**Kick-off: remote controlled tracked cultivator**

A tool rental firm wants a small tilling machine that the hirer steers by radio, standing clear of tines, fumes and flying stones. Its walk-behind tillers come back bent, dirty and badly treated. We plan 300 a year at a factory cost of 3,500 euros.

**Work**
- Till at least 550 mm wide and 70 mm deep, and leave no track marks beside the strip.
- Travel at 2 km/h or more, with mean ground pressure under 15 kPa.
- Carry 5 kg of clinging soil.
- Last 900 working hours before any drive part is replaced.

**Transport**
- Pass a 700 mm gate. Stay within 1,100 mm long and 500 mm high at any tool position, and under 120 kg.
- Climb a 14 degree van ramp without touching it with the tines.

**Abuse**
- Tines will hit buried stones at full engine torque.
- Hirers will drive it against posts and lean on its tine guard with 200 N.
- It is hosed down after each hire.

**Given interfaces**
- The firm's stock engine: 212 cc, 4.5 kW, 13 N m. Shaft 20 mm by 53 mm with a 5 mm key, 106 mm above the feet. Foot holes 162 by 76 mm. Four M8 threads on a 92 mm circle.
- The firm's spare rotors fit a 23 mm hexagon with 8 mm pins. A rotor must come off on site without tools.
- Any electrical supply is at 24 V.

**Safety**
- ISO 12100 applies. The tines stand still at idle. Lost radio must command a full stop within 1 s.

We have sheet metal, machining, welding and assembly in house. Regular suppliers offer castings, forgings, mouldings, extrusions, gears, springs, heat treatment, coatings, electronics and catalogue drives.

## Design

## What a hire day asks of it

The worst load is a stone. The engine's 13 N m, geared down 20:1 at about 95%, gives 13 × 20 × 0.95 = 247 N m at the rotor. At a tine tip radius of 150 mm that is 1,650 N, and it can act 305 mm off centre. A sudden jam also brakes the flywheel, which can load the drive until the clutch slips. At the clutch's rated 20 N m that is 380 N m at the rotor, and the strength sums below have yet to be redone for it.

The ramp needs about 268 N for 113 kg at 14 degrees, plus some 107 N of rolling drag.

## One engine, two kinds of drive

| Choice | Taken | Set aside, and why |
|---|---|---|
| Rotor drive | Shaft and gears | Generator and motor: at 85% each, 2.8 kW at the tines takes 3.9 kW of the engine's 4.5 |
| Track drive | Alternator and two gearmotors | Clutched gearboxes: each track needs its own reverse and servos |
| Tool lift | Arm pivots, engine stands still | Tilting the engine too: some 24 kg more to lift, and a carburettor tipped through 24 degrees |
| 20:1 reduction | Bevel and spur pairs | Worm: at about 75% it turns 0.7 kW into heat in a small case |

The tracks need only 2 × 30 N m × 10.5 rad/s = 630 W, which suits electric drive. Steering and reversing then need no gearbox. The tool trails, so it works over the track marks.

## Soft soil and steep ramps

Each track is 115 mm wide, with 346.5 mm between sprocket and idler. 108 kg on both gives 1,059 / (2 × 0.115 × 0.3465) = 13.3 kPa.

The sprocket has 13 teeth at 33 mm pitch. At 100 rpm that is 2.6 km/h. Two motors of 30 N m pull 60 / 0.0683 = 880 N at the belt, against the ramp's 375 N.

A solid steel bumper, 90 mm in diameter and 286 mm long, takes knocks at the end opposite the tines. Its 14.3 kg also holds that end down when a hirer leans on the tine guard. The emergency stop stands above it on a folded bracket, 43 mm behind the bumper's face, so that an upright post meets the bumper first.

## An arm that lifts while its shaft turns

The arm swings from 10 degrees down to 14 up. Its pivot lies at crankshaft height, and the drive passes through it. A single universal joint there would swing the speed by 3.1% at 14 degrees, since 1/cos 14° = 1.031. I use a six-ball constant velocity joint rated for 20 N m, 4,000 rpm and 20 degrees. A universal joint at the gear head takes up the small height error between crankshaft and pivot.

The self-locking actuator pushes 4,500 N. Its shortest lever, with the arm up, is 105 mm, so it gives at least 470 N m. Arm, gear head, rotor, hood and soil, about 29 kg taken at 420 mm, need 120 N m.

## From 3,600 rpm to 180

The bevel pair has 10 and 50 teeth, the spur pair 14 and 56. Of the engine's steady 12 N m, the fully loaded alternator takes about 4.2 (980 W at some 62% and 3,600 rpm). That leaves 7.8 N m for the tines: 7.8 × 20 × 0.95 = 148 N m, or 2.8 kW at 180 rpm. Working 0.04 m² of soil at 0.3 m/s and an assumed 150 kJ/m³ takes 1.8 kW.

A centrifugal clutch engages at 2,000 rpm, so the tines stand still if the engine idles well below that.

The stone bends the rotor shaft most severely where its hexagon begins: 1,650 N × 0.241 m over 1,270 mm³ is 313 MPa. That calls for tempered 42CrMo4. The hexagon's sharp step adds a notch, so the shaft's fatigue strength must still be worked out and a radius drawn there. Two 6306 bearings stand 83 mm apart.

## Where the stone load goes

The off-centre stone twists the arm sideways with 1,650 × 0.305 = 500 N m. The pivot bushes are 72.5 mm apart, so one takes 6.9 kN plus half the thrust, about 7.7 kN. The two 5 mm S355 cheeks that carry them run back under the deck to the bumper. A heel on each closes round the front cross member.

The arm is a 55 mm square tube with 2.5 mm walls. The same moment gives about 60 MPa in its full section, and 88 beside the pivot holes.

## What 300 a year allows

The cost aim rules out press tools and dies. Die casting tools at an assumed 40,000 euros, spread over three years, would add 44 euros a machine. Sand casting avoids that and asks for draft, 3 mm fillets and machining stock. Sheet parts keep to straight folds and simple rolls.

| Pieces | Material | Process |
|---|---|---|
| Deck, engine plate, outer plates, stop bracket | S235 | Laser; deck and bracket folded |
| Side plates, cheeks | S355 | Laser; pivot seats reamed after welding |
| Arm tube; pivot bosses; flange | S355; S355; S235 | Sawn; turned; turned |
| Trays, covers, belt guard, hood | DC01 | Laser, fold or roll |
| Idlers, rollers, axles | C45 | Turned |
| Gear case and side cover | A356 | Sand cast, milled |
| Lay shaft, spur wheel | 16MnCr5 | Hobbed, case hardened, ground |
| Rotor shaft | 42CrMo4 | Turned, milled, seats hardened and ground |
| Tines | Spring steel | Laser, bent, hardened |

Gearmotors, tracks, alternator, actuator, joints, clutch, bevel set, bearings and radio are catalogue or supplier parts.

## Current, cables and the stop

An A-section belt on 112 and 80 mm pulleys turns the alternator at 5,040 rpm. It gives 28 V and 35 A. Tilling takes about 16 A for both tracks. At their full rating they take 38 A, and two 12 V starter batteries in series cover the difference and the peaks.

The main leads are 6 mm², with a 50 A fuse in the batteries' plus lead. The motor cables and alternator leads lie in clips on the deck, and all cables enter the boxes through grommets. The antenna stands outside the steel control box, which would otherwise shut the radio in.

Half a second without radio opens the contactor, closes the track brakes and earths the ignition. So does the emergency stop above the bumper. A cut engine cable also stops the engine.

## Building it and mending it

1. Weld and coat the frame, then fit wheels, gearmotors, tracks and the lift actuator.
2. Build the engine with its plate, pulley, clutch, alternator and belt guard, and bolt it down from below.
3. Slide the drive shaft onto the clutch, bring the arm over it and fit the pivot pins.
4. Bolt on the gear head and hood, then pin on the rotor halves.
5. Wire the boxes, fit the emergency stop to its bracket, and connect the batteries last.

Each rotor half comes off with one pin and one spring clip. Each tine is held by two M8 bolts, which it shares with the tines on the other face of its plate. The price of the through-pivot drive is belt service: the belt runs round the drive line, so the arm must come off its pins to change it.

## Check against the brief

| Target | Verdict |
|---|---|
| 550 mm wide, no track marks beside it | Missed: 610 over the tines covers the 600 over the tracks, but a 98 mm strip under the gear case stays uncut, which leaves 512 tilled. A fixed share under the neck, ahead of the case, must break it. Its shape, its hold on the arm when it meets a stone, and its drag on the tracks have to be worked out and tried |
| 70 mm deep | Met: 78 with the arm 10 degrees down; deeper, the case drags on the uncut strip |
| 2 km/h | 2.6 at rated motor speed; to be tested. Tilling is reckoned at 1.1: at 2 it would take 3.3 kW, against 2.8 with the alternator fully loaded. Whether the firm wants 2 while tilling has to be asked |
| 15 kPa | Estimated 13.9 with 5 kg of soil; to be confirmed by weighing |
| 700 mm gate | Met: 630 |
| 1,100 mm long | Met: 1,001 at the arm's longest reach |
| 500 mm high | Met: 450 with the arm fully up |
| 120 kg | Estimated 108; to be weighed |
| 14 degree ramp | Tines clear 16 degrees and the bumper 18; the share must be placed to clear 14 as well; climbing to be tested |
| 5 kg of soil | Met by the lift at both ends of travel |
| 900 hours | To be tested: the ball joint is estimated at 1,050 h at full torque and 10 degrees, but only 680 at 15, so the actuator's lower end switch stops the arm at 10 degrees down. Gears, bearings, belt and motor brushes still need a life estimate |
| Stones, posts | To be tested, once the sums cover a sudden jam |
| 200 N on the guard | Met against tipping. With a bumper of 6.2 kg, 206 N (981 × 0.103 / 0.49) would tip the clean machine, and about 174 N one with clinging soil. The bumper has 8 kg more, 0.46 m ahead of the tipping edge: 174 + 8 × 9.81 × 0.46 / 0.49 = 248 N with soil. Strength to be tested |
| Hosing | To be tested |
| Engine, rotor fit, 24 V | Met as far as the brief gives sizes: foot holes 162 × 76, shaft 20 × 53 at 106 with a 5 mm key, four M8 on 92; 23 mm hexagon, 8 mm pins; 24 V batteries. Where the spare rotors' pin holes lie must be asked of the firm |
| Rotor off without tools | Met: one pin and clip a side |
| Still tines at idle | Not shown: the clutch engages at 2,000 rpm, but the stock engine's idle speed must be obtained and set with a margin below it |
| Stop within 1 s | Commanded after 0.5 s; run-down to be tested |
| ISO 12100 | Assessment open. The machine has a red, latching mushroom-head emergency stop at the bumper end, away from the tines; a small flush button would leave the transmitter's stop key as the only working stop |
| 3,500 euros | Not costed; served by laser-cut sheet, sand castings and catalogue drives. A costing is due before release |

Other weak spots:
- The gearmotor's rating is unconfirmed. A motor of this size may hold only half of it continuously, about 440 N of pull, which still exceeds the ramp's 375 N. It must be settled with the supplier, as must the ball joint.
- The tracks have no speed sensors, so the user trims drift on the transmitter.

## A strip that the tines leave

The model that follows has no share. The tilled width hangs on it, so it holds up the machine's release.

design.py (build123d, millimetres) builds the pieces and their assembly, and ends with product, the parts list, where each made piece names the folder of its shop programs. Its other words: bodies: what moves as one, the first standing still; joins: how the copies of a body hold; joints: a tree, each at 0 in the pose drawn; loops: pins that close a linkage; couples: gears, screws, belts and cables; rolls: how it runs on the floor; cables: drawn only; order: each copy with the way it comes from, and how far; show: about six seconds of the product at work; along: threaded on before the wire is fixed; bends: pressed aside as the other moves; digs: goes into the ground; yearly: how many are made in a year; spec: the ratings, loads, sizes and flows of such a product; drives: what moves each axis; tools: tool points with their payload. Part 1 of 4:

FILE: design.py
"""Remote controlled tracked cultivator: petrol engine, two electric tracks, a gear-driven rotor on a lifting arm."""
import math

from build123d import *


CLEAR = {3: 3.4, 4: 4.5, 5: 5.5, 6: 6.6, 8: 9, 10: 11}  # clearance holes
PITCH = {3: 0.5, 4: 0.7, 5: 0.8, 6: 1, 8: 1.25, 10: 1.5}
CLINCH = {4: (5.4, 7.9, 2), 5: (6.4, 8.7, 2), 6: (8.7, 11, 4)}  # self-clinching nuts: hole, body and its height
LEAD_IN = 0.5
EDGE_BREAK = 0.3  # pieces too large for the tumbler have their cut edges brushed before coating
SIDES = (-1, 1)

# Tracks
TRACK_X, TRACK_W, TRACK_R = 242.5, 115, 80
TRACK_PITCH, TRACK_LUGS, TEETH, LUG_PHASE = 33, 34, 13, 7
WHEEL_R, CARCASS = 65, 6
GUIDE_W, GUIDE_H, GUIDE_FOOT, GUIDE_TIP = 20, 11, 15, 7  # drive lugs inside the belt
PITCH_R = TEETH * TRACK_PITCH / math.tau
WHEELBASE = (TRACK_LUGS - TEETH) * TRACK_PITCH / 2
SPROCKET_Y, AXLE_Z = 160, TRACK_R
IDLER_Y = SPROCKET_Y - WHEELBASE
ROLLER_R, ROLLER_Y = 35, (-34, 50)
ROLLER_Z = AXLE_Z - WHEEL_R + ROLLER_R
WHEEL_W, GROOVE_W, GROOVE_DEEP, WHEEL_BORE = 46, 22, 13, 30
IDLER_HOLES = (24, 36, 6)  # size, radius and number
B6202, B6204, B6005, B6306 = (15, 35, 11), (20, 47, 14), (25, 47, 12), (30, 72, 19)  # ball bearings: bore, outside, width
STEEL_FIT, ALLOY_FIT = 0.02, 0.025  # bearing seats are N7, so much under size
PLATE_T, PLATE_GAP, PLATE_Z = 5, 60, (32, 104)  # plates either side of the wheels
PLATE_X = TRACK_X - PLATE_GAP / 2 - PLATE_T
PLATE_NOSE, TENSION_TRAVEL = IDLER_Y - 32, 25
FORK_T, FORK_H, FORK_BACK = 4, 30, 74.5
BLOCK, BLOCK_Y, BLOCK_TAP, SPANNER_NOTCH = (16, 24), -76, 17, (40, 68)  # tension block
AXLE_COLLAR, AXLE_TAP, AXLE_PLAY, SPACER_D, SPACER_BORE, SPACER_PLAY = 19, 18, 0.012, 20, 15.5, 0.3  # the axles are g6
HUB_D, HUB_STEP, HUB_IN, HUB_OUT, STAR_T, DISC_T = 44, 50, 26.5, 24.5, 15, 10  # sprocket
MOTOR_D, MOTOR_END, MOTOR_OFFSET = 74, 95, 20
GEARHEAD_R, GEARHEAD_L, GEARHEAD_PCD, GEARHEAD_PILOT, MOTOR_SHAFT = 54, 28.5, 88, 36, 20
MOTOR_SHAFT_L = TRACK_X + HUB_OUT - 1 - PLATE_X

# Frame
DECK_T, DECK_Z, DECK_HALF, DECK_LIP, DECK_CORNER = 4, 84, 172, 28, 18
DECK_FRONT, DECK_WING, DECK_REAR, TONGUE_HALF = -235, (-135, 100), 141, 55
MEMBER, MEMBER_Y = (40, 20, 2), (-30, 84)  # cross members
BUMPER_D, BUMPER_L, BUMPER_Y = 90, 286, 276  # its weight holds the machine down when 200 N lean on the hood
STOP_AT, STOP_PLATE = (-118, 250, 205), (46, 4)  # emergency stop: the middle of its panel's face; its bracket's width and thickness
BUMPER_Z = DECK_Z - DECK_T / 2
PAD = (24, 100, 10)  # engine pads
EARTH = (-163, -199)
LOOM_Y, CLIP_Y, MOTOR_CABLE_X, LEADS_X = 17, 112, (-140, 138), -122  # the cables' ways on the deck
MOTOR_CABLE, LEAD, CLIP_T, CLIP_W, CLIP_LEG = 10, 5, 1.2, 10, 8

# Engine: its flange, feet and shaft are those of the 170F class
ENGINE_Y, ENGINE_Z = 16, DECK_Z + PAD[2]
SHAFT_D, SHAFT_L, SHAFT_H, ENGINE_PCD = 20, 53, 106, 92
FEET_X, FEET_Y, FEET_T = (-66, 96), (37, 113), 15
CRANK_Z = ENGINE_Z + SHAFT_H
LEAN, BORE_Y, FAN_Y, FAN_R, RECOIL_Y = 25, 62, (111, 185), 98, 240
TANK_AT, TANK_SEAM, TANK_Z, CAP_AT = (-17, 104), (214, 250), (184, 246, 309), (-11, 104)
CLEANER_AT, CLEANER, CLEANER_Z = (164, 176), (122, 98), (238, 250, 298)
SILENCER_AT, SILENCER, SILENCER_Z = (173, 38), (130, 118), (185, 222, 284)
ENGINE_PLATE_T, HEAD_EARS, CRANKCASE_HALF, RECOIL_BOLTS = 6, ((80, 26), (130, 32)), 72, (83, (-145, -35, 90))  # the starter's bolts: radius and angles
BRACE_BOLT_Y, RELAY_BOLT, RELAY, RELAY_TAB = 21, (24, 86), (26, 26, 38), 1.5  # on the crankcase's left side

# Belt drive; x and z are measured from the crankshaft
ALT_AT, ALT_R, ALT_L = (-189, 83), 60, 115
ALT_Y = ENGINE_Y - ENGINE_PLATE_T
ALT_EAR, ALT_FOOT, ALT_FOOT_L = (86, 68), (78, -75), 44  # radius and angle of its two lugs
ALT_SWING = (-10, 14)  # about its foot: the centres close by 11 to fit the belt, and open by 14 to tighten it
BRACE_T, BRACE_W = 6, 24
BELT_Y, BELT_W, BELT_H, BELT_PITCH_H, BELT_ANGLE = -22, 13, 8, 3.3, 34  # section A: its flanks of 40 degrees close to this angle round pulleys up to 118
PULLEY_D, ALT_PULLEY_D, PULLEY_W, PULLEY_GROOVE = 112, 80, 17, 12  # pitch diameters
PULLEY_HUB, PULLEY_L, PULLEY_WEB, PULLEY_RECESS = 36, 22, 7, 86
CLUTCH_Y, CLUTCH_D, CLUTCH_L, CLUTCH_HEX, CLUTCH_SCREW = -13, 82, 29, 14, 20.5
CLUTCH_NOSE, CLUTCH_PILOT = 25, (12, 6)  # the hub's closed end, and its pilot for the drum's bearing 6901
STAY_T, STAY_W, STAY_Y, STAY_FOOT = 4, 20, -8, (-100, 48)
GUARD_T, GUARD_Y, GUARD_DEEP, GUARD_R, GUARD_SLOPE, GUARD_END = 1.5, -48, 33, 74, 25, 69
GUARD_LOW, GUARD_ARCH, GUARD_BEND, GUARD_DROP = -9, 27, 6, 19
GUARD_NOTCH = (6, 93, 138)  # its depth and angles; the stay's bolt travels here
GUARD_SCREWS, GUARD_SCREW_Y, GUARD_BRACKET, BRACKET_T = (-128, -48, 26), -20, (-140, 36), 2.5

# Arm: s runs along it from the pivot, h upward from its axis
PIVOT_Y, ARM_ANGLE, ARM_LIMITS, WORK_ANGLE = -88, 7, (-10, 14), -10
ARM_W, ARM_WALL, ARM_CORNER, ARM_TAIL = 55, 2.5, 4, 25
FLANGE_S, FLANGE_D, FLANGE_T, FLANGE_PCD = 230, 122, 8, 92
FLANGE_TOP_BOLTS, FLANGE_SPARE, FLANGE_HUB, FLANGE_SPIGOT = (24, 48), 50, 14, 3
CHEEK_X, CHEEK_Y, CHEEK_LOW, CHEEK_R, KEEL = 34.5, (-125, -52), 42, 22, (114, 74)
HEEL_Y, HEEL_NOSE, HEEL_R = -2, 4, 100  # the cheek's heel over the front cross member: its end, its height there, and its sweep
PIVOT_D, BUSH, BOSS_D, BOSS_SPIGOT, BOSS_IN, BOSS_SEAT, PIVOT_HEX = 20, (23, 30, 6.5, 1.5), 38, 22, 6, 2, 24  # bush: outside, flange, length, wall
LIFT_FOOT, LIFT_EYE, LIFT_LUG_T = (-68, 58), (164, -51), 6
LIFT_IN, EYE_W, EYE_PIN, LIFT_GLAND = 172.7, 22, 10, (-52, 0, 8)
SLOT_HALF, SLOT_END = 26, -222
LINK_PINS, LINK_W, LINK_T, LINK_ENDS, LUG_T = ((141, 52), (250, 80)), 18, 4, (14, 28), 8
JOINT_D, JOINT_L, JOINT_BORE, JOINT_DEEP, JOINT_PIN_S = 32, 34, 16, 19, 25  # DIN 808 universal joint at the gear head; the CV joint has the same hubs
CV_D, CV_FLOOR, CV_STEM, CV_NECK = 40, 12, 12, 24  # constant velocity joint on the pivot: bell, its floor, stem, and the length that the boot adds
CV_BALLS, CV_CAGE, CV_TRACK = (8, 13, 6), (14.3, 7), (8.5, 40, 65)  # size, radius and number; radius and half width; size, and angles to the floor and the mouth
BOOT_SEATS, BOOT_CUFF, BOOT_T, BOOT_BAND = ((37, 4), (16, 31)), 6, 1, (0.5, 5)  # diameter and s of each seat; the bands' thickness and width
BOOT_FOLDS = ((36, 12), (26, 15.5), (32, 19), (20, 23), (26, 27))  # inside diameter and s
DRIVE_D, DRIVE_L, STUB_L = 20, 192, 17  # the drive shaft between its joints' centres, and the pinion's hexagon

# Gear head: a bevel pair and a spur pair, 20:1, in 0.35 l of oil. x runs from the rotor's axis toward the chassis, y up, z to the right
ROTOR_S, LAY, RING_FIT, END_PLAY = 420, (42, 56), 0.012, 0.1  # the bearings' seats are k6
MODULE, PRESSURE_ANGLE, BACKLASH = 2, 20, 0.1  # each gear's teeth are thinned by the backlash
BEVEL_TEETH, BEVEL_SHIFT, BEVEL_TIPS, BEVEL_FACE, BEVEL_HUB = (10, 50), 0.4, (2.4, 1.2), 15, 38
SPUR_TEETH, SPUR_SHIFT, SPUR_Z, LAY_TEETH_Z = (14, 56), 0.3, (-22, 4), (-23, 6)
WHEEL_HUB, WHEEL_SHOULDER, WHEEL_SEAT, WHEEL_COLLAR, WHEEL_HOLES, WHEEL_FIT, LAY_SEAT = 52, 43, 32, 37, (18, 37, 6), 0.04, 24
CASE_FACE, CASE_FLOOR, CASE_ROOM, CASE_WALL, CASE_EAR, COVER_T = 32, -25, (60.5, 53.5), 6, 16, 8  # room: its radii round the rotor shaft and the lay shaft
CAST_STOCK, CAST_DRAFT, CAST_FILLET, SPOT_DEEP = 2.5, 1.5, 3, 1.5
COVER_SCREWS = [(23, -63), (-43, -51), (-66, 7), (-34, 61), (22, 112), (89, 93), (89, 19), (63, -24)]
DOWELS, DOWEL, DOWEL_IN, DOWEL_PLAY, COVER_TAP = [(-61, 36), (58, 114)], (6, 16), 9, 0.03, 14
OIL_HOLES, SPOT_FACES = [(42, 99), (-46, 26), (-9, -52)], (12, 16)  # breather, level and drain; spot faces of screws and plugs
NECK_D, NECK_CORE, NECK_HUB, NECK_FLANGE_T, NECK_WEB_T, LUG_PLATE_T = 60, 39, 72, 10, 6, 4
PINION_BEARING, CIRCLIP_Z, CIRCLIP, SHIM = 58, 136, (49.5, 1.85, 1.75), (37, 47, 0.5)  # from the cones' apex; DIN 472: groove, its width, ring; DIN 988
PINION_SEAL, ROTOR_SEAL, ROTOR_SEAL_X, NOSE_X, NOSE_D = (20, 47, 7), (30, 47, 7), 60, 63, 59
ROTOR_HEX, HEX_X, TINE_PIN_X = 23, (64, 124), 113
STAY_PAD, STAY_BOLTS, STAY_TAP = (-70, 27, 47), (38, 12), 13.5  # the hood stay's seat: x and two y; its bolts: y and z

# Rotor
TUBE_D, TUBE_WALL, SLEEVE_X, TUBE_END, TUBE_CAP = 34, 4, (65, 128), 266, 3
DUST_CUP, DUST_CUP_T = (68, 11), 3
TINE_PLATES, TINE_PLATE_T, TINE_BOLT, TINE_STAGGER = (96, 177, 258), 5, 36, 8
TINE_T, TINE_W, TINE_SWEEP, TINE_BEND, TINE_BLADE, TINE_BEVEL = 5, 30, (90, 20), (20, 70), 28, 20
TINE_STRAIGHT, TINE_NECK, TINE_LAND = 63, 22, 0.6

# Hood
HOOD_AT, HOOD_R, HOOD_T, HOOD_W, HOOD_ARC, HOOD_LIP, HOOD_CORNER = (434, -42), 185, 1.5, 630, 128, 50, 45
HOOD_LOW, HOOD_NOTCH, EDGE_SCREWS, EDGE_IN, EDGE_STRIP = -88, (44, 26), (5, 116), 10, (500, 18, 3)
RAIL, RAIL_L, RAIL_H, RAIL_BOLTS, RAIL_BRACKET_T = (20, 3), 620, -76, (-285, -157, -55, 55, 157, 285), 6
HOOD_S = HOOD_AT[0] - HOOD_R
HOOD_STAY_T, HOOD_STAY_W, HOOD_STAY_FOOT, HOOD_STAY_LIP = 4, 50, 30, (49, 22)

# Boxes
SKIN, TRAY_T = 1.5, 2
BOX_X, BOX_Y, BOX_Z = (-155, -47), (-220, -50), (123, 223)
BOX_MID = sum(BOX_X) / 2
BOX_SCREWS, TIE_Y = ((BOX_MID - 38, -68), (BOX_MID + 38, -68)), -210
BATTERY, BATTERY_AT, TERMINAL_STEP = (93, 150, 65), (-97.4, -131.9), (12, 22, 24)  # YT7B
BATTERY_GROMMETS, BATTERY_GROMMET = [(-141.5, z) for z in (132.5, 145.5, 163)], 9
TRAY_WALL, BATTERY_PAD, TOP_PAD_T, SIDE_PAD_T = 170, (40, 90, 5), 8, 10
MAIN_FUSE, MAIN_FUSE_Z, MAIN_FUSE_HOLES, MAIN_FUSE_FOOT = (50, 28, 22), 105, 60, 4
DATA_PLATE, DATA_Y, DATA_RIVETS = (82, 118, 1), -140, (72, 108)
CONTROL_X, CONTROL_Y, CONTROL_Z, CONTROL_CHAMFER = (76, 158), (-229, -30), (111, 232), 18
CONTROL_SCREWS, SWITCH_AT = ((-143, 217), (-171, 217)), (-212, 213)
CONTROL_GROMMETS, CONTROL_WALL, CONTROL_BACK = ((98, 107, 25), (133, 108, 32)), 128, 144  # x, z and hole; tops of the tray's walls
POWER_WAYS = {"plus": (LEAD, -3.5, 3.5), "minus": (LEAD, -3.5, -3.5), "charge": (LEAD, 3.5, 3.5), "return": (LEAD, 3.5, -3.5)}  # size and place of each cable in its grommet
MOTOR_WAYS = {"left": (MOTOR_CABLE, -6, -4), "right": (MOTOR_CABLE, 6, -4), "lift": (4, -9, 6), "relay": (4, -3, 9), "servo": (4, 3, 9), "stop": (4, 9, 6)}
ANTENNA_AT, WHIP, SMA, SMA_L, SMA_TAIL = (142, 195), (8, 45, 15), (6.35, 0.706), 9.5, 9  # on the cover's rear wall; the whip's size, length and reach; RP-SMA, 1/4-36
BOARD, BOARD_AT, BOARD_HOLES, STANDOFF = (100, 72, 1.6), (-140, 168), (90, 62), 10
DRIVER, DRIVER_AT, DRIVER_HOLES = (62, 96, 24), (119, -105), (44, 86)
PLUGS = {"supply": (-39, -21), "lift": (-17, -26), "contactor": (3, -28), "engine": (25, -28), "stop": (-29, 28), "controller": (-7, 28), "receiver": (27, 28)}  # on the board
CONTACTOR_AT, FUSE_AT, FOOT_HOLES, RECEIVER_AT = (135, -188), (101, -188), 46, (-62, 200)

UP = (Align.CENTER, Align.CENTER, Align.MIN)
DOWN = (Align.CENTER, Align.CENTER, Align.MAX)
CORNER = (Align.MIN, Align.MIN, Align.MIN)


def polar(radius, angle, about=(0, 0)):
    return about[0] + radius * math.cos(math.radians(angle)), about[1] + radius * math.sin(math.radians(angle))


def square(circle):
    """Four holes on a bolt circle, at 45 degrees."""
    return [polar(circle / 2, 45 + 90 * k) for k in range(4)]


def half_section(*points):
    """The outline (radius, z) of a turned piece."""
    with BuildSketch(Plane.XZ) as sketch:
        Polygon(*points, align=None)
    return sketch.sketch


def folded(plane, points, thickness, radius=None):
    """Section of bent sheet: its outer face runs anticlockwise through the points."""
    with BuildSketch(plane) as sketch:
        with BuildLine():
            FilletPolyline(*points, radius=(radius or thickness) + thickness)
            offset(amount=thickness, side=Side.LEFT)
        make_face()
    return sketch.sketch


def holes(size, places):
    """Round holes in the sketch being drawn."""
    with Locations(*places):
        Circle(size / 2, mode=Mode.SUBTRACT)


def block(x, y, z, mode=Mode.ADD):
    """A box between two values on each axis, in the part being built."""
    with Locations((min(x), min(y), min(z))):
        Box(abs(x[1] - x[0]), abs(y[1] - y[0]), abs(z[1] - z[0]), align=CORNER, mode=mode)


def rod(diameter, start, end, mode=Mode.ADD):
    """A cylinder from one point to another, in the part being built."""
    way = Vector(end) - Vector(start)
    with Locations(Plane(origin=start, z_dir=way)):
        Cylinder(diameter / 2, way.length, align=UP, mode=mode)


def break_edges(sheet, thickness):
    """Breaks both edges of every cut but the round holes, in the sheet being built."""
    corners = sheet.edges().filter_by(GeomType.LINE).filter_by(lambda edge: abs(edge.length - thickness) < 0.01)
    cuts = [face for face in sheet.faces() if any(edge in corners for edge in face.edges())]
    chamfer([edge for face in cuts for edge in face.edges() if edge not in corners and not edge.is_closed], EDGE_BREAK)


def tangents(circles):
    """Corners of the band that runs anticlockwise round circles (x, y, radius)."""
    points = []
    for (x0, y0, r0), (x1, y1, r1) in zip(circles, circles[1:] + circles[:1]):
        normal = math.degrees(math.atan2(y1 - y0, x1 - x0) - math.acos((r0 - r1) / math.hypot(x1 - x0, y1 - y0)))
        points += [polar(r0, normal, (x0, y0)), polar(r1, normal, (x1, y1))]
    return points


def band(*circles):
    """Fills that band in the sketch being drawn."""
    Polygon(*tangents(list(circles)), align=None)
    for x, y, radius in circles:
        with Locations((x, y)):
            Circle(radius)


def hub_keyway(bore, width, depth, length, start=0):
    """A DIN 6885 keyway toward +x, in the part being built."""
    block((0, bore / 2 + depth), (-width / 2, width / 2), (start, start + length), Mode.SUBTRACT)


def key_seat(diameter, width, depth, length, z):
    """The sketch of a DIN 6885 key seat toward +x, on its floor."""
    with BuildSketch(Plane.YZ.offset(diameter / 2 - depth)) as sketch:
        with Locations((0, z)):
            SlotOverall(length, width, rotation=90)
    return sketch.sketch


# ---------------------------------------------------------------- frame

ENGINE_BOLTS = [(x, ENGINE_Y + y) for x in FEET_X for y in FEET_Y]
ELECTRIC_SCREWS = [(DRIVER_AT[0] + i * DRIVER_HOLES[0] / 2, DRIVER_AT[1] + j * DRIVER_HOLES[1] / 2) for i in SIDES for j in SIDES]
ELECTRIC_SCREWS += [(x, y + j * FOOT_HOLES / 2) for x, y in (CONTACTOR_AT, FUSE_AT) for j in SIDES]
CLIPS = [(MOTOR_CABLE, (MOTOR_CABLE_X[0], CLIP_Y), 180), (MOTOR_CABLE, (0, LOOM_Y), -90), (MOTOR_CABLE, (MOTOR_CABLE_X[1], CLIP_Y), 180), (2 * LEAD, (LEADS_X, CLIP_Y), 0)]  # size, place, side of the screw
CLIP_SCREWS = [polar(size / 2 + CLIP_LEG, angle, at) for size, at, angle in CLIPS]


def make_deck(brushed=True):
    end, cheek = BUMPER_Y - BUMPER_D / 2, CHEEK_X + PLATE_T
    lip, front = DECK_HALF - DECK_CORNER - 2, DECK_FRONT + 2 * DECK_T + 0.5
    edge = [(lip, DECK_FRONT), (lip, front), (DECK_HALF, front), (DECK_HALF, DECK_WING[0]), (PLATE_X, DECK_WING[0]), (PLATE_X, DECK_WING[1]),
            (DECK_HALF, DECK_WING[1]), (DECK_HALF, DECK_REAR), (TONGUE_HALF, DECK_REAR), (TONGUE_HALF, end)]
    with BuildPart() as deck:
        extrude(folded(Plane.YZ, [(end, 0), (DECK_FRONT, 0), (DECK_FRONT, -DECK_LIP)], DECK_T), amount=PLATE_X, both=True)
        with BuildSketch() as plan:
            Polygon(*edge, *[(-x, y) for x, y in reversed(edge)], align=None)
            fillet([v for v in plan.vertices() if v.Y == DECK_REAR], 15)
            fillet([v for v in plan.vertices() if (abs(v.X), v.Y) == (DECK_HALF, front)], DECK_CORNER)
            with Locations((0, sum(CHEEK_Y) / 2)):
                Rectangle(2 * cheek + 0.4, CHEEK_Y[1] - CHEEK_Y[0] + 0.4, mode=Mode.SUBTRACT)  # takes the cheeks
            with Locations(*[(i * (CHEEK_X + PLATE_T / 2), (CHEEK_Y[1] + HEEL_Y) / 2) for i in SIDES]):
                Rectangle(PLATE_T + 0.4, HEEL_Y - CHEEK_Y[1] + 0.4, mode=Mode.SUBTRACT)  # and their heels
            with Locations((0, SLOT_END)):
                RectangleRounded(2 * SLOT_HALF, CHEEK_Y[0] - SLOT_END + 20, 8, align=(Align.CENTER, Align.MIN), mode=Mode.SUBTRACT)  # the actuator swings here
            holes(CLEAR[8], ENGINE_BOLTS)
            holes(CLEAR[6], [EARTH])
            holes(CLINCH[6][1] + 2, [(BOX_MID, TIE_Y)])
            holes(CLEAR[4], ELECTRIC_SCREWS + CLIP_SCREWS)
        extrude(amount=-DECK_LIP, mode=Mode.INTERSECT)
        if brushed:
            break_edges(deck, DECK_T)
    return deck.part


def track_plate_holes():
    holes(CLEAR[8], [(y, ROLLER_Z) for y in ROLLER_Y])
    with Locations((IDLER_Y, AXLE_Z)):
        SlotCenterToCenter(TENSION_TRAVEL, CLEAR[8], mode=Mode.SUBTRACT)


def make_side_plate(brushed=True):
    with BuildPart() as plate:
        with BuildSketch() as outline:
            Polygon((PLATE_NOSE, AXLE_Z - 24), (PLATE_NOSE + 60, PLATE_Z[0]), (SPROCKET_Y, PLATE_Z[0]), (SPROCKET_Y, PLATE_Z[1]), (PLATE_NOSE, PLATE_Z[1]), align=None)
            fillet(outline.vertices().filter_by_position(Axis.X, PLATE_NOSE, 0), 14)
            with Locations((SPROCKET_Y, AXLE_Z)):
                Circle(GEARHEAD_R + 4)
                Circle(GEARHEAD_PILOT / 2 + 0.15, mode=Mode.SUBTRACT)
                Rectangle(MOTOR_SHAFT + 7, 2 * GEARHEAD_R, align=(Align.CENTER, Align.MAX), mode=Mode.SUBTRACT)  # the motor comes up this slot
                holes(CLEAR[8], square(GEARHEAD_PCD))
            track_plate_holes()
        extrude(amount=PLATE_T)
        if brushed:
            break_edges(plate, PLATE_T)
    return plate.part


def make_outer_plate():
    end = ROLLER_Y[1] + 22
    with BuildPart() as plate:
        with BuildSketch() as outline:
            Polygon((PLATE_NOSE, AXLE_Z - 24), (PLATE_NOSE + 60, PLATE_Z[0]), (end, PLATE_Z[0]), (end, ROLLER_Z + 22), (BLOCK_Y, PLATE_Z[1]), (PLATE_NOSE, PLATE_Z[1]), align=None)
            fillet(outline.vertices(), 14)
            with Locations((BLOCK_Y - BLOCK[0] / 2 - 1, SPANNER_NOTCH[1])):
                RectangleRounded(SPANNER_NOTCH[0], PLATE_Z[1], 5, align=(Align.MAX, Align.MIN), mode=Mode.SUBTRACT)  # a spanner reaches the tension screw here
            fillet(outline.vertices().group_by(Axis.Y)[-1].sort_by(Axis.X)[1:3], 4)
            holes(CLEAR[8], [(BLOCK_Y, AXLE_Z)])
            track_plate_holes()
        extrude(amount=PLATE_T)
    return plate.part


def make_cross_member():
    with BuildPart() as member:
        with BuildSketch(Plane.YZ):
            RectangleRounded(MEMBER[0], MEMBER[1], 2 * MEMBER[2])
            RectangleRounded(MEMBER[0] - 2 * MEMBER[2], MEMBER[1] - 2 * MEMBER[2], MEMBER[2], mode=Mode.SUBTRACT)
        extrude(amount=PLATE_X, both=True)
    return member.part


def make_tension_block():
    with BuildPart() as bar:
        Box(*BLOCK, PLATE_GAP)
        rod(10, (-BLOCK[0], 0, 0), (BLOCK[0], 0, 0), Mode.SUBTRACT)
        blind_thread(8, (0, 0, PLATE_GAP / 2), (0, 0, -1), BLOCK_TAP)
    return bar.part


def blind_thread(size, at, way, depth):
    """A tapped hole with its tap drill running two and a half pitches on, in the part being built."""
    core, drilled = size - PITCH[size], depth + 2.5 * PITCH[size]
    with Locations(Plane(origin=at, z_dir=way)):
        Cylinder(size / 2, depth, align=UP, mode=Mode.SUBTRACT)
        Cylinder(core / 2, drilled, align=UP, mode=Mode.SUBTRACT)
        with Locations((0, 0, drilled)):
            Cone(core / 2, 0, 0.3 * core, align=UP, mode=Mode.SUBTRACT)


def make_cheek(brushed=True):
    """It carries the arm's pivot, closes round the front cross member, and runs back under the deck to the bumper as a keel."""
    under, knee = DECK_Z - DECK_T, (CHEEK_Y[1], CRANK_Z - 70)
    with BuildPart() as cheek:
        with BuildSketch() as outline:
            Polygon((CHEEK_Y[0], DECK_Z - 12), (LIFT_FOOT[0] - 14, CHEEK_LOW), (KEEL[0], CHEEK_LOW), (BUMPER_Y, KEEL[1]), (BUMPER_Y, under), (HEEL_Y, under), (HEEL_Y, DECK_Z + HEEL_NOSE),
                    knee, (PIVOT_Y + CHEEK_R, CRANK_Z + CHEEK_R), (PIVOT_Y - CHEEK_R, CRANK_Z + CHEEK_R), (CHEEK_Y[0], DECK_Z + 20), align=None)
            fillet(outline.vertices().group_by(Axis.Y)[-1], CHEEK_R - 2)
            fillet(outline.vertices().group_by(Axis.Y)[0], 8)
            fillet(outline.vertices().sort_by_distance(knee)[0], HEEL_R)
            with Locations((MEMBER_Y[0], under - MEMBER[1] / 2)):
                RectangleRounded(MEMBER[0] + 0.4, MEMBER[1] + 0.4, 2 * MEMBER[2], mode=Mode.SUBTRACT)
            with Locations((MEMBER_Y[1], under)):
                Rectangle(MEMBER[0] + 0.4, MEMBER[1] + 0.2, align=(Align.CENTER, Align.MAX), mode=Mode.SUBTRACT)
            holes(BUMPER_D, [(BUMPER_Y, BUMPER_Z)])
            holes(BUSH[0], [(PIVOT_Y, CRANK_Z)])
            holes(CLEAR[EYE_PIN], [LIFT_FOOT])
        extrude(amount=PLATE_T)
        if brushed:
            break_edges(cheek, PLATE_T)
    return cheek.part


def make_cheek_boss():
    with BuildPart() as boss:
        Cylinder(12, CHEEK_X - EYE_W / 2 - 0.5, align=UP)
        chamfer(boss.edges().group_by(Axis.Z)[-1], LEAD_IN)
        Hole((EYE_PIN + 0.3) / 2)
    return boss.part


PAD_HOLES = [(0, j * (FEET_Y[1] - FEET_Y[0]) / 2) for j in SIDES]


def make_engine_pad():
    with BuildPart() as pad:
        with BuildSketch():
            RectangleRounded(PAD[0], PAD[1], 5)
            holes(CLEAR[8], PAD_HOLES)
        extrude(amount=PAD[2])
    return pad.part


def make_bumper_bar():
    with BuildPart() as bar:
        Cylinder(BUMPER_D / 2, BUMPER_L)  # solid, as the tiller's counterweight
        chamfer(bar.edges().filter_by(GeomType.CIRCLE), EDGE_BREAK)
    return bar.part


def make_stop_bracket():
    """The panel's face lies on z = 0; the foot stands on the bumper's crown."""
    wide, thick = STOP_PLATE
    back, foot = BUMPER_Y - STOP_AT[1] + thick / 2, BUMPER_Z + BUMPER_D / 2 - STOP_AT[2]
    with BuildPart() as bracket:
        extrude(folded(Plane.YZ, [(back, foot), (back, 0), (-wide / 2, 0)], thick), amount=wide / 2, both=True)
        fillet(bracket.edges().filter_by(Axis.Z).group_by(Axis.Y)[0], 8)
        rod(STOP_THREAD[0] + 0.3, (0, 0, 0), (0, 0, -thick), Mode.SUBTRACT)
    return bracket.part


# ---------------------------------------------------------------- running gear

def lug_place(k):
    """Where the k-th lug stands: the origin on the line between the wheels' centres, y outward."""
    run, bend = (LUG_PHASE + k * TRACK_PITCH) % (TRACK_LUGS * TRACK_PITCH), math.pi * PITCH_R
    half, run = divmod(run, bend + WHEELBASE)
    along = max(run - bend, 0)
    return Pos(along - WHEELBASE if half else -along, 0) * Rot(0, 0, -180 * half - math.degrees(min(run, bend) / PITCH_R))


def make_track():
    half, skin = TRACK_W / 2, WHEEL_R + CARCASS
    with BuildPart() as lug:
        with BuildSketch(Plane.XZ.offset(2 - skin)):
            Polygon((3, -half), (3, half), (-12, half), (-12, half - 7), (-3, half - 15), (-3, 15 - half), (-12, 7 - half), (-12, -half), align=None)
            RectangleRounded(11, 16, 3)
        extrude(amount=skin - 2 - TRACK_R)
        Cylinder(TRACK_R - 0.01, TRACK_W + 2, mode=Mode.INTERSECT)
        with Locations(*[(0, TRACK_R, z) for z in (-36, -22, 22, 36)]):
            Box(8, 4, 3, mode=Mode.SUBTRACT)  # sipes
        with BuildSketch():
            Polygon((-GUIDE_FOOT / 2, WHEEL_R + 1), (-GUIDE_TIP / 2, WHEEL_R - GUIDE_H), (GUIDE_TIP / 2, WHEEL_R - GUIDE_H), (GUIDE_FOOT / 2, WHEEL_R + 1), align=None)
        extrude(amount=GUIDE_W / 2, both=True)
    ribs = [(z + dz, skin + up) for z in range(35, -36, -14) for dz, up in ((3, 0), (3, 1), (-3, 1), (-3, 0))]
    with BuildPart() as track:
        with BuildLine() as run:
            lower = Line((-WHEELBASE, -WHEEL_R), (0, -WHEEL_R))
            TangentArc(lower @ 1, (0, WHEEL_R), tangent=(1, 0))
            Line((0, WHEEL_R), (-WHEELBASE, WHEEL_R))
            TangentArc((-WHEELBASE, WHEEL_R), lower @ 0, tangent=(-1, 0))
        with BuildSketch(Plane(origin=(-WHEELBASE, 0, 0), x_dir=(0, 0, 1), z_dir=(1, 0, 0))):
            Polygon((-half, WHEEL_R), (half, WHEEL_R), (half, skin), *ribs, (-half, skin), align=None)
        sweep(path=run.wire())
        with Locations(*[lug_place(k) for k in range(TRACK_LUGS)]):
            add(lug.part, clean=False)
    return track.part


def wheel_section(radius):
    """Idler or roller: a groove for the guide lugs and a 6202 seat in each face."""
    w, g, seat, floor = WHEEL_W / 2, GROOVE_W / 2, (B6202[1] - STEEL_FIT) / 2, WHEEL_W / 2 - B6202[2]
    half = [(radius - GROOVE_DEEP, g), (radius, g), (radius, w - 1), (radius - 1, w), (seat + LEAD_IN, w), (seat, w - LEAD_IN), (seat, floor), (WHEEL_BORE / 2, floor)]
    return half_section(*half, *[(r, -z) for r, z in reversed(half)])


def make_idler():
    size, radius, count = IDLER_HOLES
    with BuildPart() as idler:
        revolve(wheel_section(WHEEL_R), axis=Axis.Z)
        with PolarLocations(radius, count):
            Hole(size / 2)
    return idler.part


def make_roller():
    with BuildPart() as roller:
        revolve(wheel_section(ROLLER_R), axis=Axis.Z)
    return roller.part


def track_axle(length):
    with BuildPart() as axle:
        Cylinder((B6202[0] - AXLE_PLAY) / 2, length)
        chamfer(axle.edges().filter_by(GeomType.CIRCLE), LEAD_IN)
        Cylinder(AXLE_COLLAR / 2, WHEEL_W - 2 * B6202[2])
        for end in SIDES:
            blind_thread(8, (0, 0, end * length / 2), (0, 0, -end), AXLE_TAP)
    return axle.part


def make_idler_axle():
    return track_axle(PLATE_GAP - 2 * FORK_T)


def make_roller_axle():
    return track_axle(PLATE_GAP)


def wheel_spacer(axle):
    """It fills the gap between a bearing's inner ring and the plate or the fork."""
    with BuildPart() as spacer:
        Cylinder(SPACER_D / 2, (axle - WHEEL_W) / 2 - SPACER_PLAY, align=UP)
        Hole(SPACER_BORE / 2)
    return spacer.part


def make_idler_spacer():
    return wheel_spacer(PLATE_GAP - 2 * FORK_T)


def make_roller_spacer():
    return wheel_spacer(PLATE_GAP)


def make_idler_fork():
    w, nose = PLATE_GAP / 2, -FORK_H / 2
    with BuildPart() as fork:
        extrude(folded(Plane.XY, [(w, nose), (w, FORK_BACK), (-w, FORK_BACK), (-w, nose)], FORK_T), amount=FORK_H / 2, both=True)
        rod(CLEAR[8], (-w, 0, 0), (w, 0, 0), Mode.SUBTRACT)
    return fork.part


def make_sprocket_hub():
    r, bore, c = HUB_D / 2, MOTOR_SHAFT / 2, LEAD_IN
    with BuildPart() as hub:
        revolve(half_section((bore, c - HUB_IN), (bore + c, -HUB_IN), (r - c, -HUB_IN), (r, c - HUB_IN), (r, -GROOVE_W / 2), (HUB_STEP / 2, -GROOVE_W / 2), (HUB_STEP / 2, GROOVE_W / 2),
                             (r, GROOVE_W / 2), (r, HUB_OUT - c), (r - c, HUB_OUT), (bore, HUB_OUT)), axis=Axis.Z)
        hub_keyway(MOTOR_SHAFT, 6, 2.8, HUB_IN + HUB_OUT, -HUB_IN)
    return hub.part


def make_sprocket_star():
    floor = WHEEL_R - GUIDE_H - 1.5
    with BuildPart() as star:
        with BuildSketch() as outline:
            Circle(WHEEL_R)
            with PolarLocations(0, TEETH, start_angle=-math.degrees(LUG_PHASE / PITCH_R)):
                Polygon((-GUIDE_FOOT / 2 - 1, WHEEL_R + 1), (-GUIDE_TIP / 2 - 0.5, floor), (GUIDE_TIP / 2 + 0.5, floor), (GUIDE_FOOT / 2 + 1, WHEEL_R + 1), align=None, mode=Mode.SUBTRACT)
            fillet(outline.vertices(), 2)
            holes(HUB_STEP + 0.3, [(0, 0)])
        extrude(amount=STAR_T / 2, both=True)
    return star.part


def make_sprocket_disc():
    with BuildPart() as disc:
        with BuildSketch():
            Circle(WHEEL_R)
            holes(HUB_D + 0.3, [(0, 0)])
            holes(26, [polar(43, 60 * k) for k in range(6)])  # soil falls out here
        extrude(amount=DISC_T)
    return disc.part


# Gearmotor: the face lies on z = 0, the shaft points to +z
def make_gearhead():
    with BuildPart() as head:
        with BuildSketch():
            band((0, 0, GEARHEAD_R - 4), (MOTOR_OFFSET, 0, MOTOR_D / 2))
            with Locations(*square(GEARHEAD_PCD)):
                Circle(GEARHEAD_R - GEARHEAD_PCD / 2)
            with PolarLocations(GEARHEAD_R - 4, 12, start_angle=81, angular_range=216):
                Rectangle(6, 4)  # ribs
        extrude(amount=-GEARHEAD_L)
        rod(MOTOR_D + 2, (MOTOR_OFFSET, 0, -GEARHEAD_L), (MOTOR_OFFSET, 0, -GEARHEAD_L - 9))
        Cylinder(GEARHEAD_PILOT / 2, 4, align=UP)
        rod(MOTOR_SHAFT + 0.2, (0, 0, 4), (0, 0, -24), Mode.SUBTRACT)
        for x, y in square(GEARHEAD_PCD):
            rod(8, (x, y, 0), (x, y, -18), Mode.SUBTRACT)
    return head.part


def make_motor_can():
    with BuildPart() as can:
        rod(MOTOR_D, (MOTOR_OFFSET, 0, -GEARHEAD_L - 9), (MOTOR_OFFSET, 0, MOTOR_END + 11 - PLATE_X))
    return can.part


def make_motor_end():
    with BuildPart() as end:
        rod(MOTOR_D + 2, (MOTOR_OFFSET, 0, MOTOR_END + 11 - PLATE_X), (MOTOR_OFFSET, 0, MOTOR_END - PLATE_X))
        fillet(end.edges().group_by(Axis.Z)[0], 6)
    return end.part


SPROCKET_KEY_Z = TRACK_X - 4 - PLATE_X


def make_motor_shaft():
    with BuildPart() as shaft:
        rod(MOTOR_SHAFT, (0, 0, -23.9), (0, 0, MOTOR_SHAFT_L))
        chamfer(shaft.edges().group_by(Axis.Z)[-1], 1)
        rod(MOTOR_SHAFT + 6, (0, 0, 4.3), (0, 0, TRACK_X - HUB_IN - PLATE_X))
        extrude(key_seat(MOTOR_SHAFT, 6, 3.5, 32, SPROCKET_KEY_Z), amount=6, mode=Mode.SUBTRACT)
        rod(8, (0, 0, MOTOR_SHAFT_L), (0, 0, MOTOR_SHAFT_L - 20), Mode.SUBTRACT)
    return shaft.part


# ---------------------------------------------------------------- engine: the feet on z = 0, the flange on y = 0, the shaft toward -y

BARREL = Plane(origin=(0, BORE_Y, SHAFT_H), x_dir=(0, 1, 0), z_dir=(math.cos(math.radians(LEAN)), 0, math.sin(math.radians(LEAN))))
EAR_AT, FOOT_AT = polar(*ALT_EAR, ALT_AT), polar(*ALT_FOOT, ALT_AT)
SIDE_HOLES = [(8, BRACE_BOLT_Y, SHAFT_H + FOOT_AT[1]), (6, *RELAY_BOLT)]


def end_on(y):
    """A plane across the crankshaft at y, with its origin on the axis; it faces -y."""
    return Plane(origin=(0, y, SHAFT_H), x_dir=(1, 0, 0), z_dir=(0, -1, 0))


def make_engine_block():
    with BuildPart() as engine:
        block((-CRANKCASE_HALF, CRANKCASE_HALF), (7, FAN_Y[0]), (FEET_T - 1, 176))
        fillet(engine.edges().filter_by(Axis.Y).group_by(Axis.Z)[-1], 30)
        block((-80, -50), (7, FAN_Y[0]), (0, 56), Mode.SUBTRACT)  # room for the bolts
        block((FEET_X[0] - 15, FEET_X[1] + 15), (FEET_Y[0] - 14, FEET_Y[1] + 12), (0, FEET_T))
        for x in FEET_X:
            for y in FEET_Y:
                rod(CLEAR[8], (x, y, 0), (x, y, FEET_T), Mode.SUBTRACT)
        with Locations(BARREL):
            Cylinder(38, 145, align=UP)
            with Locations(*[(0, 0, 82 + 8 * k) for k in range(8)]):
                Box(96, 92, 2.5)  # fins
            with Locations((0, 0, 157)):
                Box(92, 80, 28)
            with Locations((0, 0, 184)):
                Box(76, 58, 27)  # rocker cover
        for x, z in HEAD_EARS:
            rod(20, (x, 0, SHAFT_H + z), (x, 36, SHAFT_H + z))
        rod(124, (0, 0, SHAFT_H), (0, 8, SHAFT_H))
        for x, z in [*square(ENGINE_PCD), *HEAD_EARS]:
            rod(8, (x, 0, SHAFT_H + z), (x, 18, SHAFT_H + z), Mode.SUBTRACT)
        for size, y, z in SIDE_HOLES:
            rod(size, (-CRANKCASE_HALF, y, z), (18 - CRANKCASE_HALF, y, z), Mode.SUBTRACT)
        rod(SHAFT_D + 0.2, (0, 0, SHAFT_H), (0, 60, SHAFT_H), Mode.SUBTRACT)
        for x in (-34, 26):
            block((x - 9, x + 9), (35, 85), (170, TANK_Z[0]))  # tank feet
        rod(24, (-55, 75, 70), (-92, 75, 92))  # oil filler
        rod(28, (150, 40, 200), (150, 40, SILENCER_Z[1] + 4))  # exhaust stub
        rod(26, (178, 100, 180), (200, 125, 190))  # inlet
        rod(38, (200, 120, 190), (200, 188, 190))  # carburettor
        rod(42, (200, 155, 146), (200, 155, 180))  # float bowl
    return engine.part


def fan_outline(grow):
    Circle(FAN_R + grow)
    with Locations(Rot(0, 0, LEAN)):
        Rectangle(160 + grow, 120 + 2 * grow, align=(Align.MIN, Align.CENTER))


def make_fan_housing():
    with BuildPart() as housing:
        with BuildSketch(end_on(FAN_Y[0])):
            fan_outline(0)
        extrude(amount=FAN_Y[0] - FAN_Y[1])
        fillet(housing.edges().group_by(Axis.Y)[-1], 10)
        with BuildSketch(end_on(FAN_Y[0])):
            fan_outline(-2)
        extrude(amount=FAN_Y[0] - FAN_Y[1] + 10, mode=Mode.SUBTRACT)
        block((-100, 120), (FAN_Y[0], FEET_Y[1] + 13), (0, FEET_T + 14), Mode.SUBTRACT)
    return housing.part


RECOIL_HOLES, RECOIL_FLANGE = [polar(RECOIL_BOLTS[0], angle) for angle in RECOIL_BOLTS[1]], 3


def make_recoil_bolt():
    with BuildPart() as head:
        Cylinder(6.5, 1.2, align=UP)
        add(hexagon(6, 6))
    return head.part


def make_recoil_starter():
    """Its flange lies on z = 0."""
    high = RECOIL_Y - FAN_Y[1]
    with BuildPart() as starter:
        revolve(half_section((82, 0), (87, 0), (87, 3), (84, 3), (82, 14), (72, high - 8), (64, high), (0, high), (0, high - 2), (63, high - 2), (70, high - 9), (80, 14)), axis=Axis.Z)
        for start, count in ((-132, 12), (20, 9), (104, 14)):
            with PolarLocations(78, count, start_angle=start, angular_range=7.6 * count), Locations((0, 0, 20), (0, 0, 37)):
                Box(22, 6, 14, mode=Mode.SUBTRACT)  # air slots
        for at in RECOIL_HOLES:
            rod(20, (*at, 0), (*at, RECOIL_FLANGE))
            rod(17, (*at, RECOIL_FLANGE), (*at, high), Mode.SUBTRACT)
        with BuildSketch(Plane.XY.offset(high)):
            Ellipse(32, 26)  # badge
        extrude(amount=1)
        with BuildSketch(*[Plane.YZ.offset(x) for x in (76, 100)]):
            with Locations((12, 28)):
                Ellipse(9, 9)
        loft()
        for x, wide, thick in ((100, 9, 9), (112, 16, 12), (132, 17, 13), (146, 7, 6)):  # pull handle
            with BuildSketch(Plane.YZ.offset(x)):
                with Locations((12, 28)):
                    Ellipse(wide, thick)
        loft()
    return starter.part


def tank_shell(inset):
    wide, long = TANK_SEAM
    with BuildPart() as shell:
        for rows, edge in (([(TANK_Z[1], 12, 12, 44), (TANK_Z[2], 36, 36, 36)], -1), ([(TANK_Z[0], 44, 56, 30), (TANK_Z[1], 16, 28, 40)], 0)):
            with BuildPart(mode=Mode.PRIVATE) as half:
                for z, less_x, less_y, corner in rows:
                    with BuildSketch(Plane.XY.offset(z + inset * (z == TANK_Z[0]) - inset * (z == TANK_Z[2]))):
                        with Locations(TANK_AT):
                            RectangleRounded(wide - less_x - 2 * inset, long - less_y - 2 * inset, corner - inset)
                loft()
                fillet(half.edges().group_by(Axis.Z)[edge], 18 - inset)
            add(half.part)
    return shell.part


def make_fuel_tank():
    with BuildPart() as tank:
        add(tank_shell(0))
        with BuildSketch(Plane.XY.offset(TANK_Z[1] - 4)):
            with Locations(TANK_AT):
                RectangleRounded(*TANK_SEAM, 50)  # welded seam
        extrude(amount=5)
        with BuildSketch(Plane.XY.offset(TANK_Z[2])):
            with Locations((CAP_AT[0] - 2, CAP_AT[1] + 14)):
                RectangleRounded(112, 156, 26)
        extrude(amount=3, taper=55)
        with BuildSketch(Plane.XY.offset(TANK_Z[2] + 3)):
            with Locations((CAP_AT[0] - 2, CAP_AT[1] + 66)):
                RectangleRounded(76, 40, 8)
        extrude(amount=1.5, taper=45)
        rod(52, (*CAP_AT, TANK_Z[2]), (*CAP_AT, TANK_Z[2] + 7))
        add(tank_shell(1.2), mode=Mode.SUBTRACT)
        with BuildSketch(end_on(FAN_Y[0] - 3)):
            fan_outline(3)
        extrude(amount=-RECOIL_Y, mode=Mode.SUBTRACT)
        with Locations(BARREL), Locations((0, 0, 60)):
            Box(104, 100, 100, align=UP, mode=Mode.SUBTRACT)
    return tank.part


def make_fuel_cap():
    with BuildPart() as cap:
        with BuildSketch() as grip:
            Circle(40)
            with PolarLocations(52, 8):
                Circle(16, mode=Mode.SUBTRACT)
            fillet(grip.vertices(), 6)
        extrude(amount=14)
        chamfer(cap.edges().group_by(Axis.Z)[-1], 2.5)
        Cylinder(31, 18, align=UP)
        fillet(cap.edges().group_by(Axis.Z)[-1], 2.5)
        with Locations((0, 0, 18)):
            Box(9, 9, 1, rotation=(0, 0, 30), align=DOWN, mode=Mode.SUBTRACT)  # vent
    return cap.part


def make_air_cleaner():
    with BuildPart() as cleaner:
        with BuildSketch(Plane.XY.offset(CLEANER_Z[1])):
            with Locations(CLEANER_AT):
                RectangleRounded(*CLEANER, 16)
        extrude(amount=CLEANER_Z[2] - CLEANER_Z[1], taper=3)
        fillet(cleaner.edges().group_by(Axis.Z)[-1], 8)
        with BuildSketch(Plane.XY.offset(CLEANER_Z[0])):
            with Locations(CLEANER_AT):
                RectangleRounded(CLEANER[0] - 6, CLEANER[1] - 6, 13)
        extrude(amount=CLEANER_Z[1] - CLEANER_Z[0])
        with Locations((*CLEANER_AT, CLEANER_Z[2])):
            Cone(34, 37, 2, align=DOWN, mode=Mode.SUBTRACT)
        rod(44, (200, 188, 190), (200, 216, 190))  # elbow to the carburettor
        block((180, 220), (190, 216), (190, CLEANER_Z[0]))
        block((160, 185), (204, 232), (176, 182))  # choke lever
        x, back = CLEANER_AT[0], CLEANER_AT[1] + CLEANER[1] / 2
        with BuildSketch(Plane.XY.offset(CLEANER_Z[1] - 7)):
            with Locations(CLEANER_AT):
                RectangleRounded(CLEANER[0] + 1, CLEANER[1] + 7, 17)  # the base's ledge under the cover's seam
            with Locations((x, back)):
                Ellipse(22, 10)
        extrude(amount=4)
        with BuildSketch(Plane.XY.offset(CLEANER_Z[1])):
            with Locations((x, back - 3)):
                Ellipse(18, 9)  # thumb tab
        extrude(amount=3)
    return cleaner.part

def make_cleaner_nut():
    with BuildPart() as nut:
        revolve(half_section((0, 0), (28, 0), (28, 2), (8, 4), (5, 11), (0, 11)), axis=Axis.Z)
        with BuildSketch(Plane.YZ):
            Polygon((-5, 3), (5, 3), (15, 14), (12, 19), (4, 10), (-4, 10), (-12, 19), (-15, 14), align=None)
        extrude(amount=1.5, both=True)
    return nut.part


def make_silencer():
    x, y = SILENCER_AT
    with BuildPart() as silencer:
        with BuildSketch(Plane.XY.offset(SILENCER_Z[0])):
            with Locations(SILENCER_AT):
                RectangleRounded(*SILENCER, 16)
        extrude(amount=SILENCER_Z[2] - SILENCER_Z[0])
        fillet(silencer.edges().group_by(Axis.Z)[-1], 12)
        offset(amount=-1.5, openings=silencer.faces().sort_by(Axis.Z)[0])  # heat shield
        block((0, x + 50), (0, 120), (0, SILENCER_Z[1] + 1), Mode.SUBTRACT)
        with Locations(*[(x + 10 * k, y + j * SILENCER[1] / 2, SILENCER_Z[2] - 14) for k in range(-4, 5) for j in SIDES]):
            Box(5, 20, 30, mode=Mode.SUBTRACT)
        with Locations(*[(x + j * SILENCER[0] / 2, y + 10 * k, SILENCER_Z[2] - 14) for k in range(-4, 5) for j in SIDES]):
            Box(20, 5, 30, mode=Mode.SUBTRACT)
        block((x - 50, x + 50), (y - 45, y + 45), (SILENCER_Z[1] + 4, SILENCER_Z[2] - 1))
        for dx, dy in ((-22, 22), (24, -18)):
            with Locations((x + dx, y + dy, SILENCER_Z[2])):
                Cone(8, 17, 5, align=DOWN, mode=Mode.SUBTRACT)
            rod(10, (x + dx, y + dy, SILENCER_Z[2] - 6), (x + dx, y + dy, SILENCER_Z[2] - 1))
        for dx in (-42, 0):
            rod(11, (x + dx, y - SILENCER[1] / 2 - 3, 215), (x + dx, y - SILENCER[1] / 2 + 1, 215))
        rod(22, (x + 50, y, 244), (x + SILENCER[0] / 2 + 6, y, 244))  # tail pipe
    return silencer.part


def make_engine_switch():
    with BuildPart() as switch:
        block((-104, -80), (FAN_Y[1] - 26, FAN_Y[1] - 10), (SHAFT_H + 44, SHAFT_H + 58))
        rod(2 * FAN_R, (0, FAN_Y[0], SHAFT_H), (0, FAN_Y[1], SHAFT_H), Mode.SUBTRACT)
    return switch.part


def make_throttle_servo():
    with BuildPart() as servo:
        block((91, 102), (126, 166), (222, 250))
        block((84, 102), (126, 166), (205, 222))
        rod(10, (96.5, 136, 250), (96.5, 136, 256))
        block((91.5, 101.5), (112, 172), (254, 256))  # lever, with its pivot nut and wire clamp
        for y in (119, 136, 164):
            with Locations((96.5, y, 256)):
                add(hexagon(4, 5))
        block((92, 101), (166, 222), (214, 216))  # hand lever
        rod(4, (96.5, 216, 214), (96.5, 216, 216), Mode.SUBTRACT)
        with BuildSketch(end_on(FAN_Y[0])):
            fan_outline(0)
        extrude(amount=FAN_Y[0] - FAN_Y[1], mode=Mode.SUBTRACT)
    return servo.part


def make_crankshaft():
    """The flange lies on z = 0 and the shaft points to +z; so do the pulley, the clutch and the key."""
    with BuildPart() as shaft:
        rod(SHAFT_D, (0, 0, -59.9), (0, 0, SHAFT_L))
        chamfer(shaft.edges().group_by(Axis.Z)[-1], 1)
        extrude(key_seat(SHAFT_D, 5, 3, 40, SHAFT_L - 23), amount=5, mode=Mode.SUBTRACT)
    return shaft.part


def v_groove(pitch_d, middle):
    """Corners of an ISO 4183 groove for a belt of section A, toward +z."""
    top, narrow = pitch_d / 2 + BELT_PITCH_H, BELT_W / 2 - PULLEY_GROOVE * math.tan(math.radians(BELT_ANGLE / 2))
    return [(top, middle - BELT_W / 2), (top - PULLEY_GROOVE, middle - narrow), (top - PULLEY_GROOVE, middle + narrow), (top, middle + BELT_W / 2)]


PULLEY_FACE, PULLEY_BELT = ENGINE_Y - CLUTCH_Y, ENGINE_Y - BELT_Y
PULLEY_START = PULLEY_FACE - PULLEY_L
PULLEY_SCREW_Z, CLUTCH_SCREW_Z = PULLEY_START + 8, PULLEY_FACE + CLUTCH_SCREW


def make_crank_pulley():
    rim, web, end, bore = PULLEY_D / 2 + BELT_PITCH_H, PULLEY_FACE - PULLEY_WEB, PULLEY_BELT + PULLEY_W / 2, SHAFT_D / 2
    with BuildPart() as pulley:
        revolve(half_section((bore + LEAD_IN, PULLEY_START), (PULLEY_HUB / 2, PULLEY_START), (PULLEY_HUB / 2, web), (rim, web), *v_groove(PULLEY_D, PULLEY_BELT), (rim, end),
                             (PULLEY_RECESS / 2, end), (PULLEY_RECESS / 2, PULLEY_FACE), (bore, PULLEY_FACE), (bore, PULLEY_START + LEAD_IN)), axis=Axis.Z)
        hub_keyway(SHAFT_D, 5, 2.3, PULLEY_L, PULLEY_START)
        rod(6, (0, 0, PULLEY_SCREW_Z), (0, PULLEY_HUB, PULLEY_SCREW_Z), Mode.SUBTRACT)
    return pulley.part


def make_clutch_hub():
    back = PULLEY_FACE + CLUTCH_L
    with BuildPart() as hub:
        with BuildSketch(Plane.XY.offset(PULLEY_FACE + 2)):
            Circle(39)
            with PolarLocations(30, 3, start_angle=60):
                Rectangle(24, 6, mode=Mode.SUBTRACT)  # between the three shoes
        extrude(amount=CLUTCH_L - 7)
        rod(34, (0, 0, PULLEY_FACE), (0, 0, back - 3.5))
        rod(CLUTCH_NOSE, (0, 0, PULLEY_FACE), (0, 0, back))
        rod(CLUTCH_PILOT[0], (0, 0, back), (0, 0, back + CLUTCH_PILOT[1]))
        rod(SHAFT_D, (0, 0, PULLEY_FACE), (0, 0, SHAFT_L + 0.5), Mode.SUBTRACT)
        hub_keyway(SHAFT_D, 5, 2.3, SHAFT_L - PULLEY_FACE - 2, PULLEY_FACE)
        rod(5, (0, 0, CLUTCH_SCREW_Z), (-CLUTCH_D, 0, CLUTCH_SCREW_Z), Mode.SUBTRACT)
    return hub.part


def hexagon_stub(flats, start, end):
    """A shaft's hexagon between two values of z, with a lead-in cone at the second."""
    with BuildPart() as stub:
        with BuildSketch(Plane.XY.offset(start)):
            RegularPolygon(flats / 2, 6, major_radius=False)
        extrude(amount=end - start)
        revolve(half_section((0, start), *stub_blank(flats, start, end)), axis=Axis.Z, mode=Mode.INTERSECT)
    return stub.part


def stub_blank(flats, start, end):
    return [(flats / 2 + 2, start), (flats / 2 + 2, end - 5), (flats / 2 - 1.5, end), (0, end)]


def make_clutch_drum():
    """It runs on the hub's pilot, and so stands clear of the shoes at idle."""
    back, yoke = PULLEY_FACE + CLUTCH_L, ENGINE_Y - PIVOT_Y - JOINT_L
    with BuildPart() as drum:
        revolve(half_section((39, PULLEY_FACE + 1), (CLUTCH_D / 2, PULLEY_FACE + 1), (CLUTCH_D / 2, back), (16, back), (16, yoke - 2), (0, yoke - 2), (0, back - 3), (39, back - 3)), axis=Axis.Z)
        add(hexagon_stub(CLUTCH_HEX, yoke - 2, yoke + STUB_L))
        rod(CLUTCH_NOSE + 1, (0, 0, PULLEY_FACE), (0, 0, back), Mode.SUBTRACT)
        rod(CLUTCH_PILOT[0], (0, 0, back), (0, 0, back + CLUTCH_PILOT[1] + 0.5), Mode.SUBTRACT)  # the bore of the sealed bearing in its boss
        rod(7, (0, 0, CLUTCH_SCREW_Z), (-CLUTCH_D, 0, CLUTCH_SCREW_Z), Mode.SUBTRACT)
    return drum.part


# ---------------------------------------------------------------- alternator: its front face on z = 0, the pulley toward +z

ALT_BAND, ALT_RIBS = (-52, -36), (120, 240, 0)


def make_alternator_housing():
    ear, foot = polar(*ALT_EAR), polar(*ALT_FOOT)
    with BuildPart() as housing:
        Cylinder(ALT_R, ALT_L, align=DOWN)
        fillet(housing.edges().filter_by(GeomType.CIRCLE), 5)
        rod(2 * ALT_R, (0, 0, ALT_BAND[0]), (0, 0, ALT_BAND[1]), Mode.SUBTRACT)
        with Locations((0, 0, ALT_BAND[0] - 14)):
            add(make_ring(2 * ALT_R - 1.6, 2 * ALT_R, 1.2), mode=Mode.SUBTRACT)  # seam of the rear cover
        for angle in ALT_RIBS:
            x, y = polar(ALT_R + 2, angle)
            rod(6, (x, y, -5), (x, y, 4 - ALT_L))  # through bolts and their bosses
            rod(14, (x, y, -2), (x, y, ALT_BAND[1] + 4))
            rod(13, (x, y, ALT_BAND[0] - 2), (x, y, ALT_BAND[0] - 26))
        with BuildSketch(Plane.XY.offset(-2)):
            band((0, 0, ALT_R - 12), (*ear, 11))
        extrude(amount=-14)
        rod(18, (*ear, -14), (*ear, ALT_Y - STAY_Y))
        with BuildSketch(Plane.XY.offset(-16)):
            band((*polar(ALT_R + 8, ALT_EAR[1] - 9), 4), (*polar(ALT_R + 17, ALT_EAR[1]), 4), (*polar(ALT_R + 8, ALT_EAR[1] + 9), 4))  # pocket behind the ear
        extrude(amount=6, mode=Mode.SUBTRACT)
        with BuildSketch(Plane.XY.offset(-ENGINE_PLATE_T)):
            band((*polar(ALT_R - 10, ALT_FOOT[1]), 18), (*foot, 12))
        extrude(amount=-ALT_FOOT_L)
        rod(2 * ALT_R - 2, (0, 0, ALT_BAND[0]), (0, 0, ALT_BAND[1]), Mode.SUBTRACT)
        rod(8, (*ear, ALT_Y - STAY_Y), (*ear, -2), Mode.SUBTRACT)
        rod(10.2, (*foot, 0), (*foot, -ALT_L), Mode.SUBTRACT)
        for z in (0, -ALT_L):
            with Locations((0, 0, z)), PolarLocations(40, 10):
                Box(18, 8, 12, mode=Mode.SUBTRACT)  # vents
        rod(17.2, (0, 0, 0), (0, 0, -30), Mode.SUBTRACT)
    return housing.part


def make_alternator_stator():
    with BuildPart() as stator:
        with BuildSketch(Plane.XY.offset(ALT_BAND[0])):
            Circle(ALT_R - 1.2)
            with PolarLocations(ALT_R - 1, 36, start_angle=5):
                Rectangle(3, 2.5, mode=Mode.SUBTRACT)
            Circle(42, mode=Mode.SUBTRACT)
        extrude(amount=ALT_BAND[1] - ALT_BAND[0])
    return stator.part


ALT_TERMINALS = ((-17, 41), (11, 43))


def make_alternator_boots():
    with BuildPart() as boots:
        for x, y in ALT_TERMINALS:
            rod(21, (x, y, -ALT_L), (x, y, -ALT_L - 24))
        fillet(boots.edges().group_by(Axis.Z)[0], 8)
        rod(11, (*ALT_TERMINALS[0], -ALT_L - 12), (32, 38, -ALT_L - 12))
    return boots.part


def make_alternator_regulator():
    with BuildPart() as regulator:
        with BuildSketch(Plane.XY.offset(-ALT_L)):
            with Locations((-22, -4)):
                RectangleRounded(44, 52, 10)
        extrude(amount=-16)
        fillet(regulator.edges().group_by(Axis.Z)[0], 3)
    return regulator.part


def make_alternator_rotor():
    middle, rim = ALT_Y - BELT_Y, ALT_PULLEY_D / 2 + BELT_PITCH_H
    front = middle + PULLEY_W / 2
    with BuildPart() as rotor:
        revolve(half_section((0, -29.9), (8.5, -29.9), (8.5, 9), (ALT_R - 4, 9), (ALT_R - 4, 10.5), (14, 10.5), (14, middle - PULLEY_W / 2), (rim, middle - PULLEY_W / 2),
                             *v_groove(ALT_PULLEY_D, middle), (rim, front), (0, front)), axis=Axis.Z)
        with Locations((0, 0, 2)), PolarLocations(ALT_R - 15, 12):
            Box(20, 1.5, 7, rotation=(0, 0, 25), align=UP)  # fan
        with BuildSketch(Plane.XY.offset(front)):
            RegularPolygon(11, 6, major_radius=False)
        extrude(amount=9)
    return rotor.part
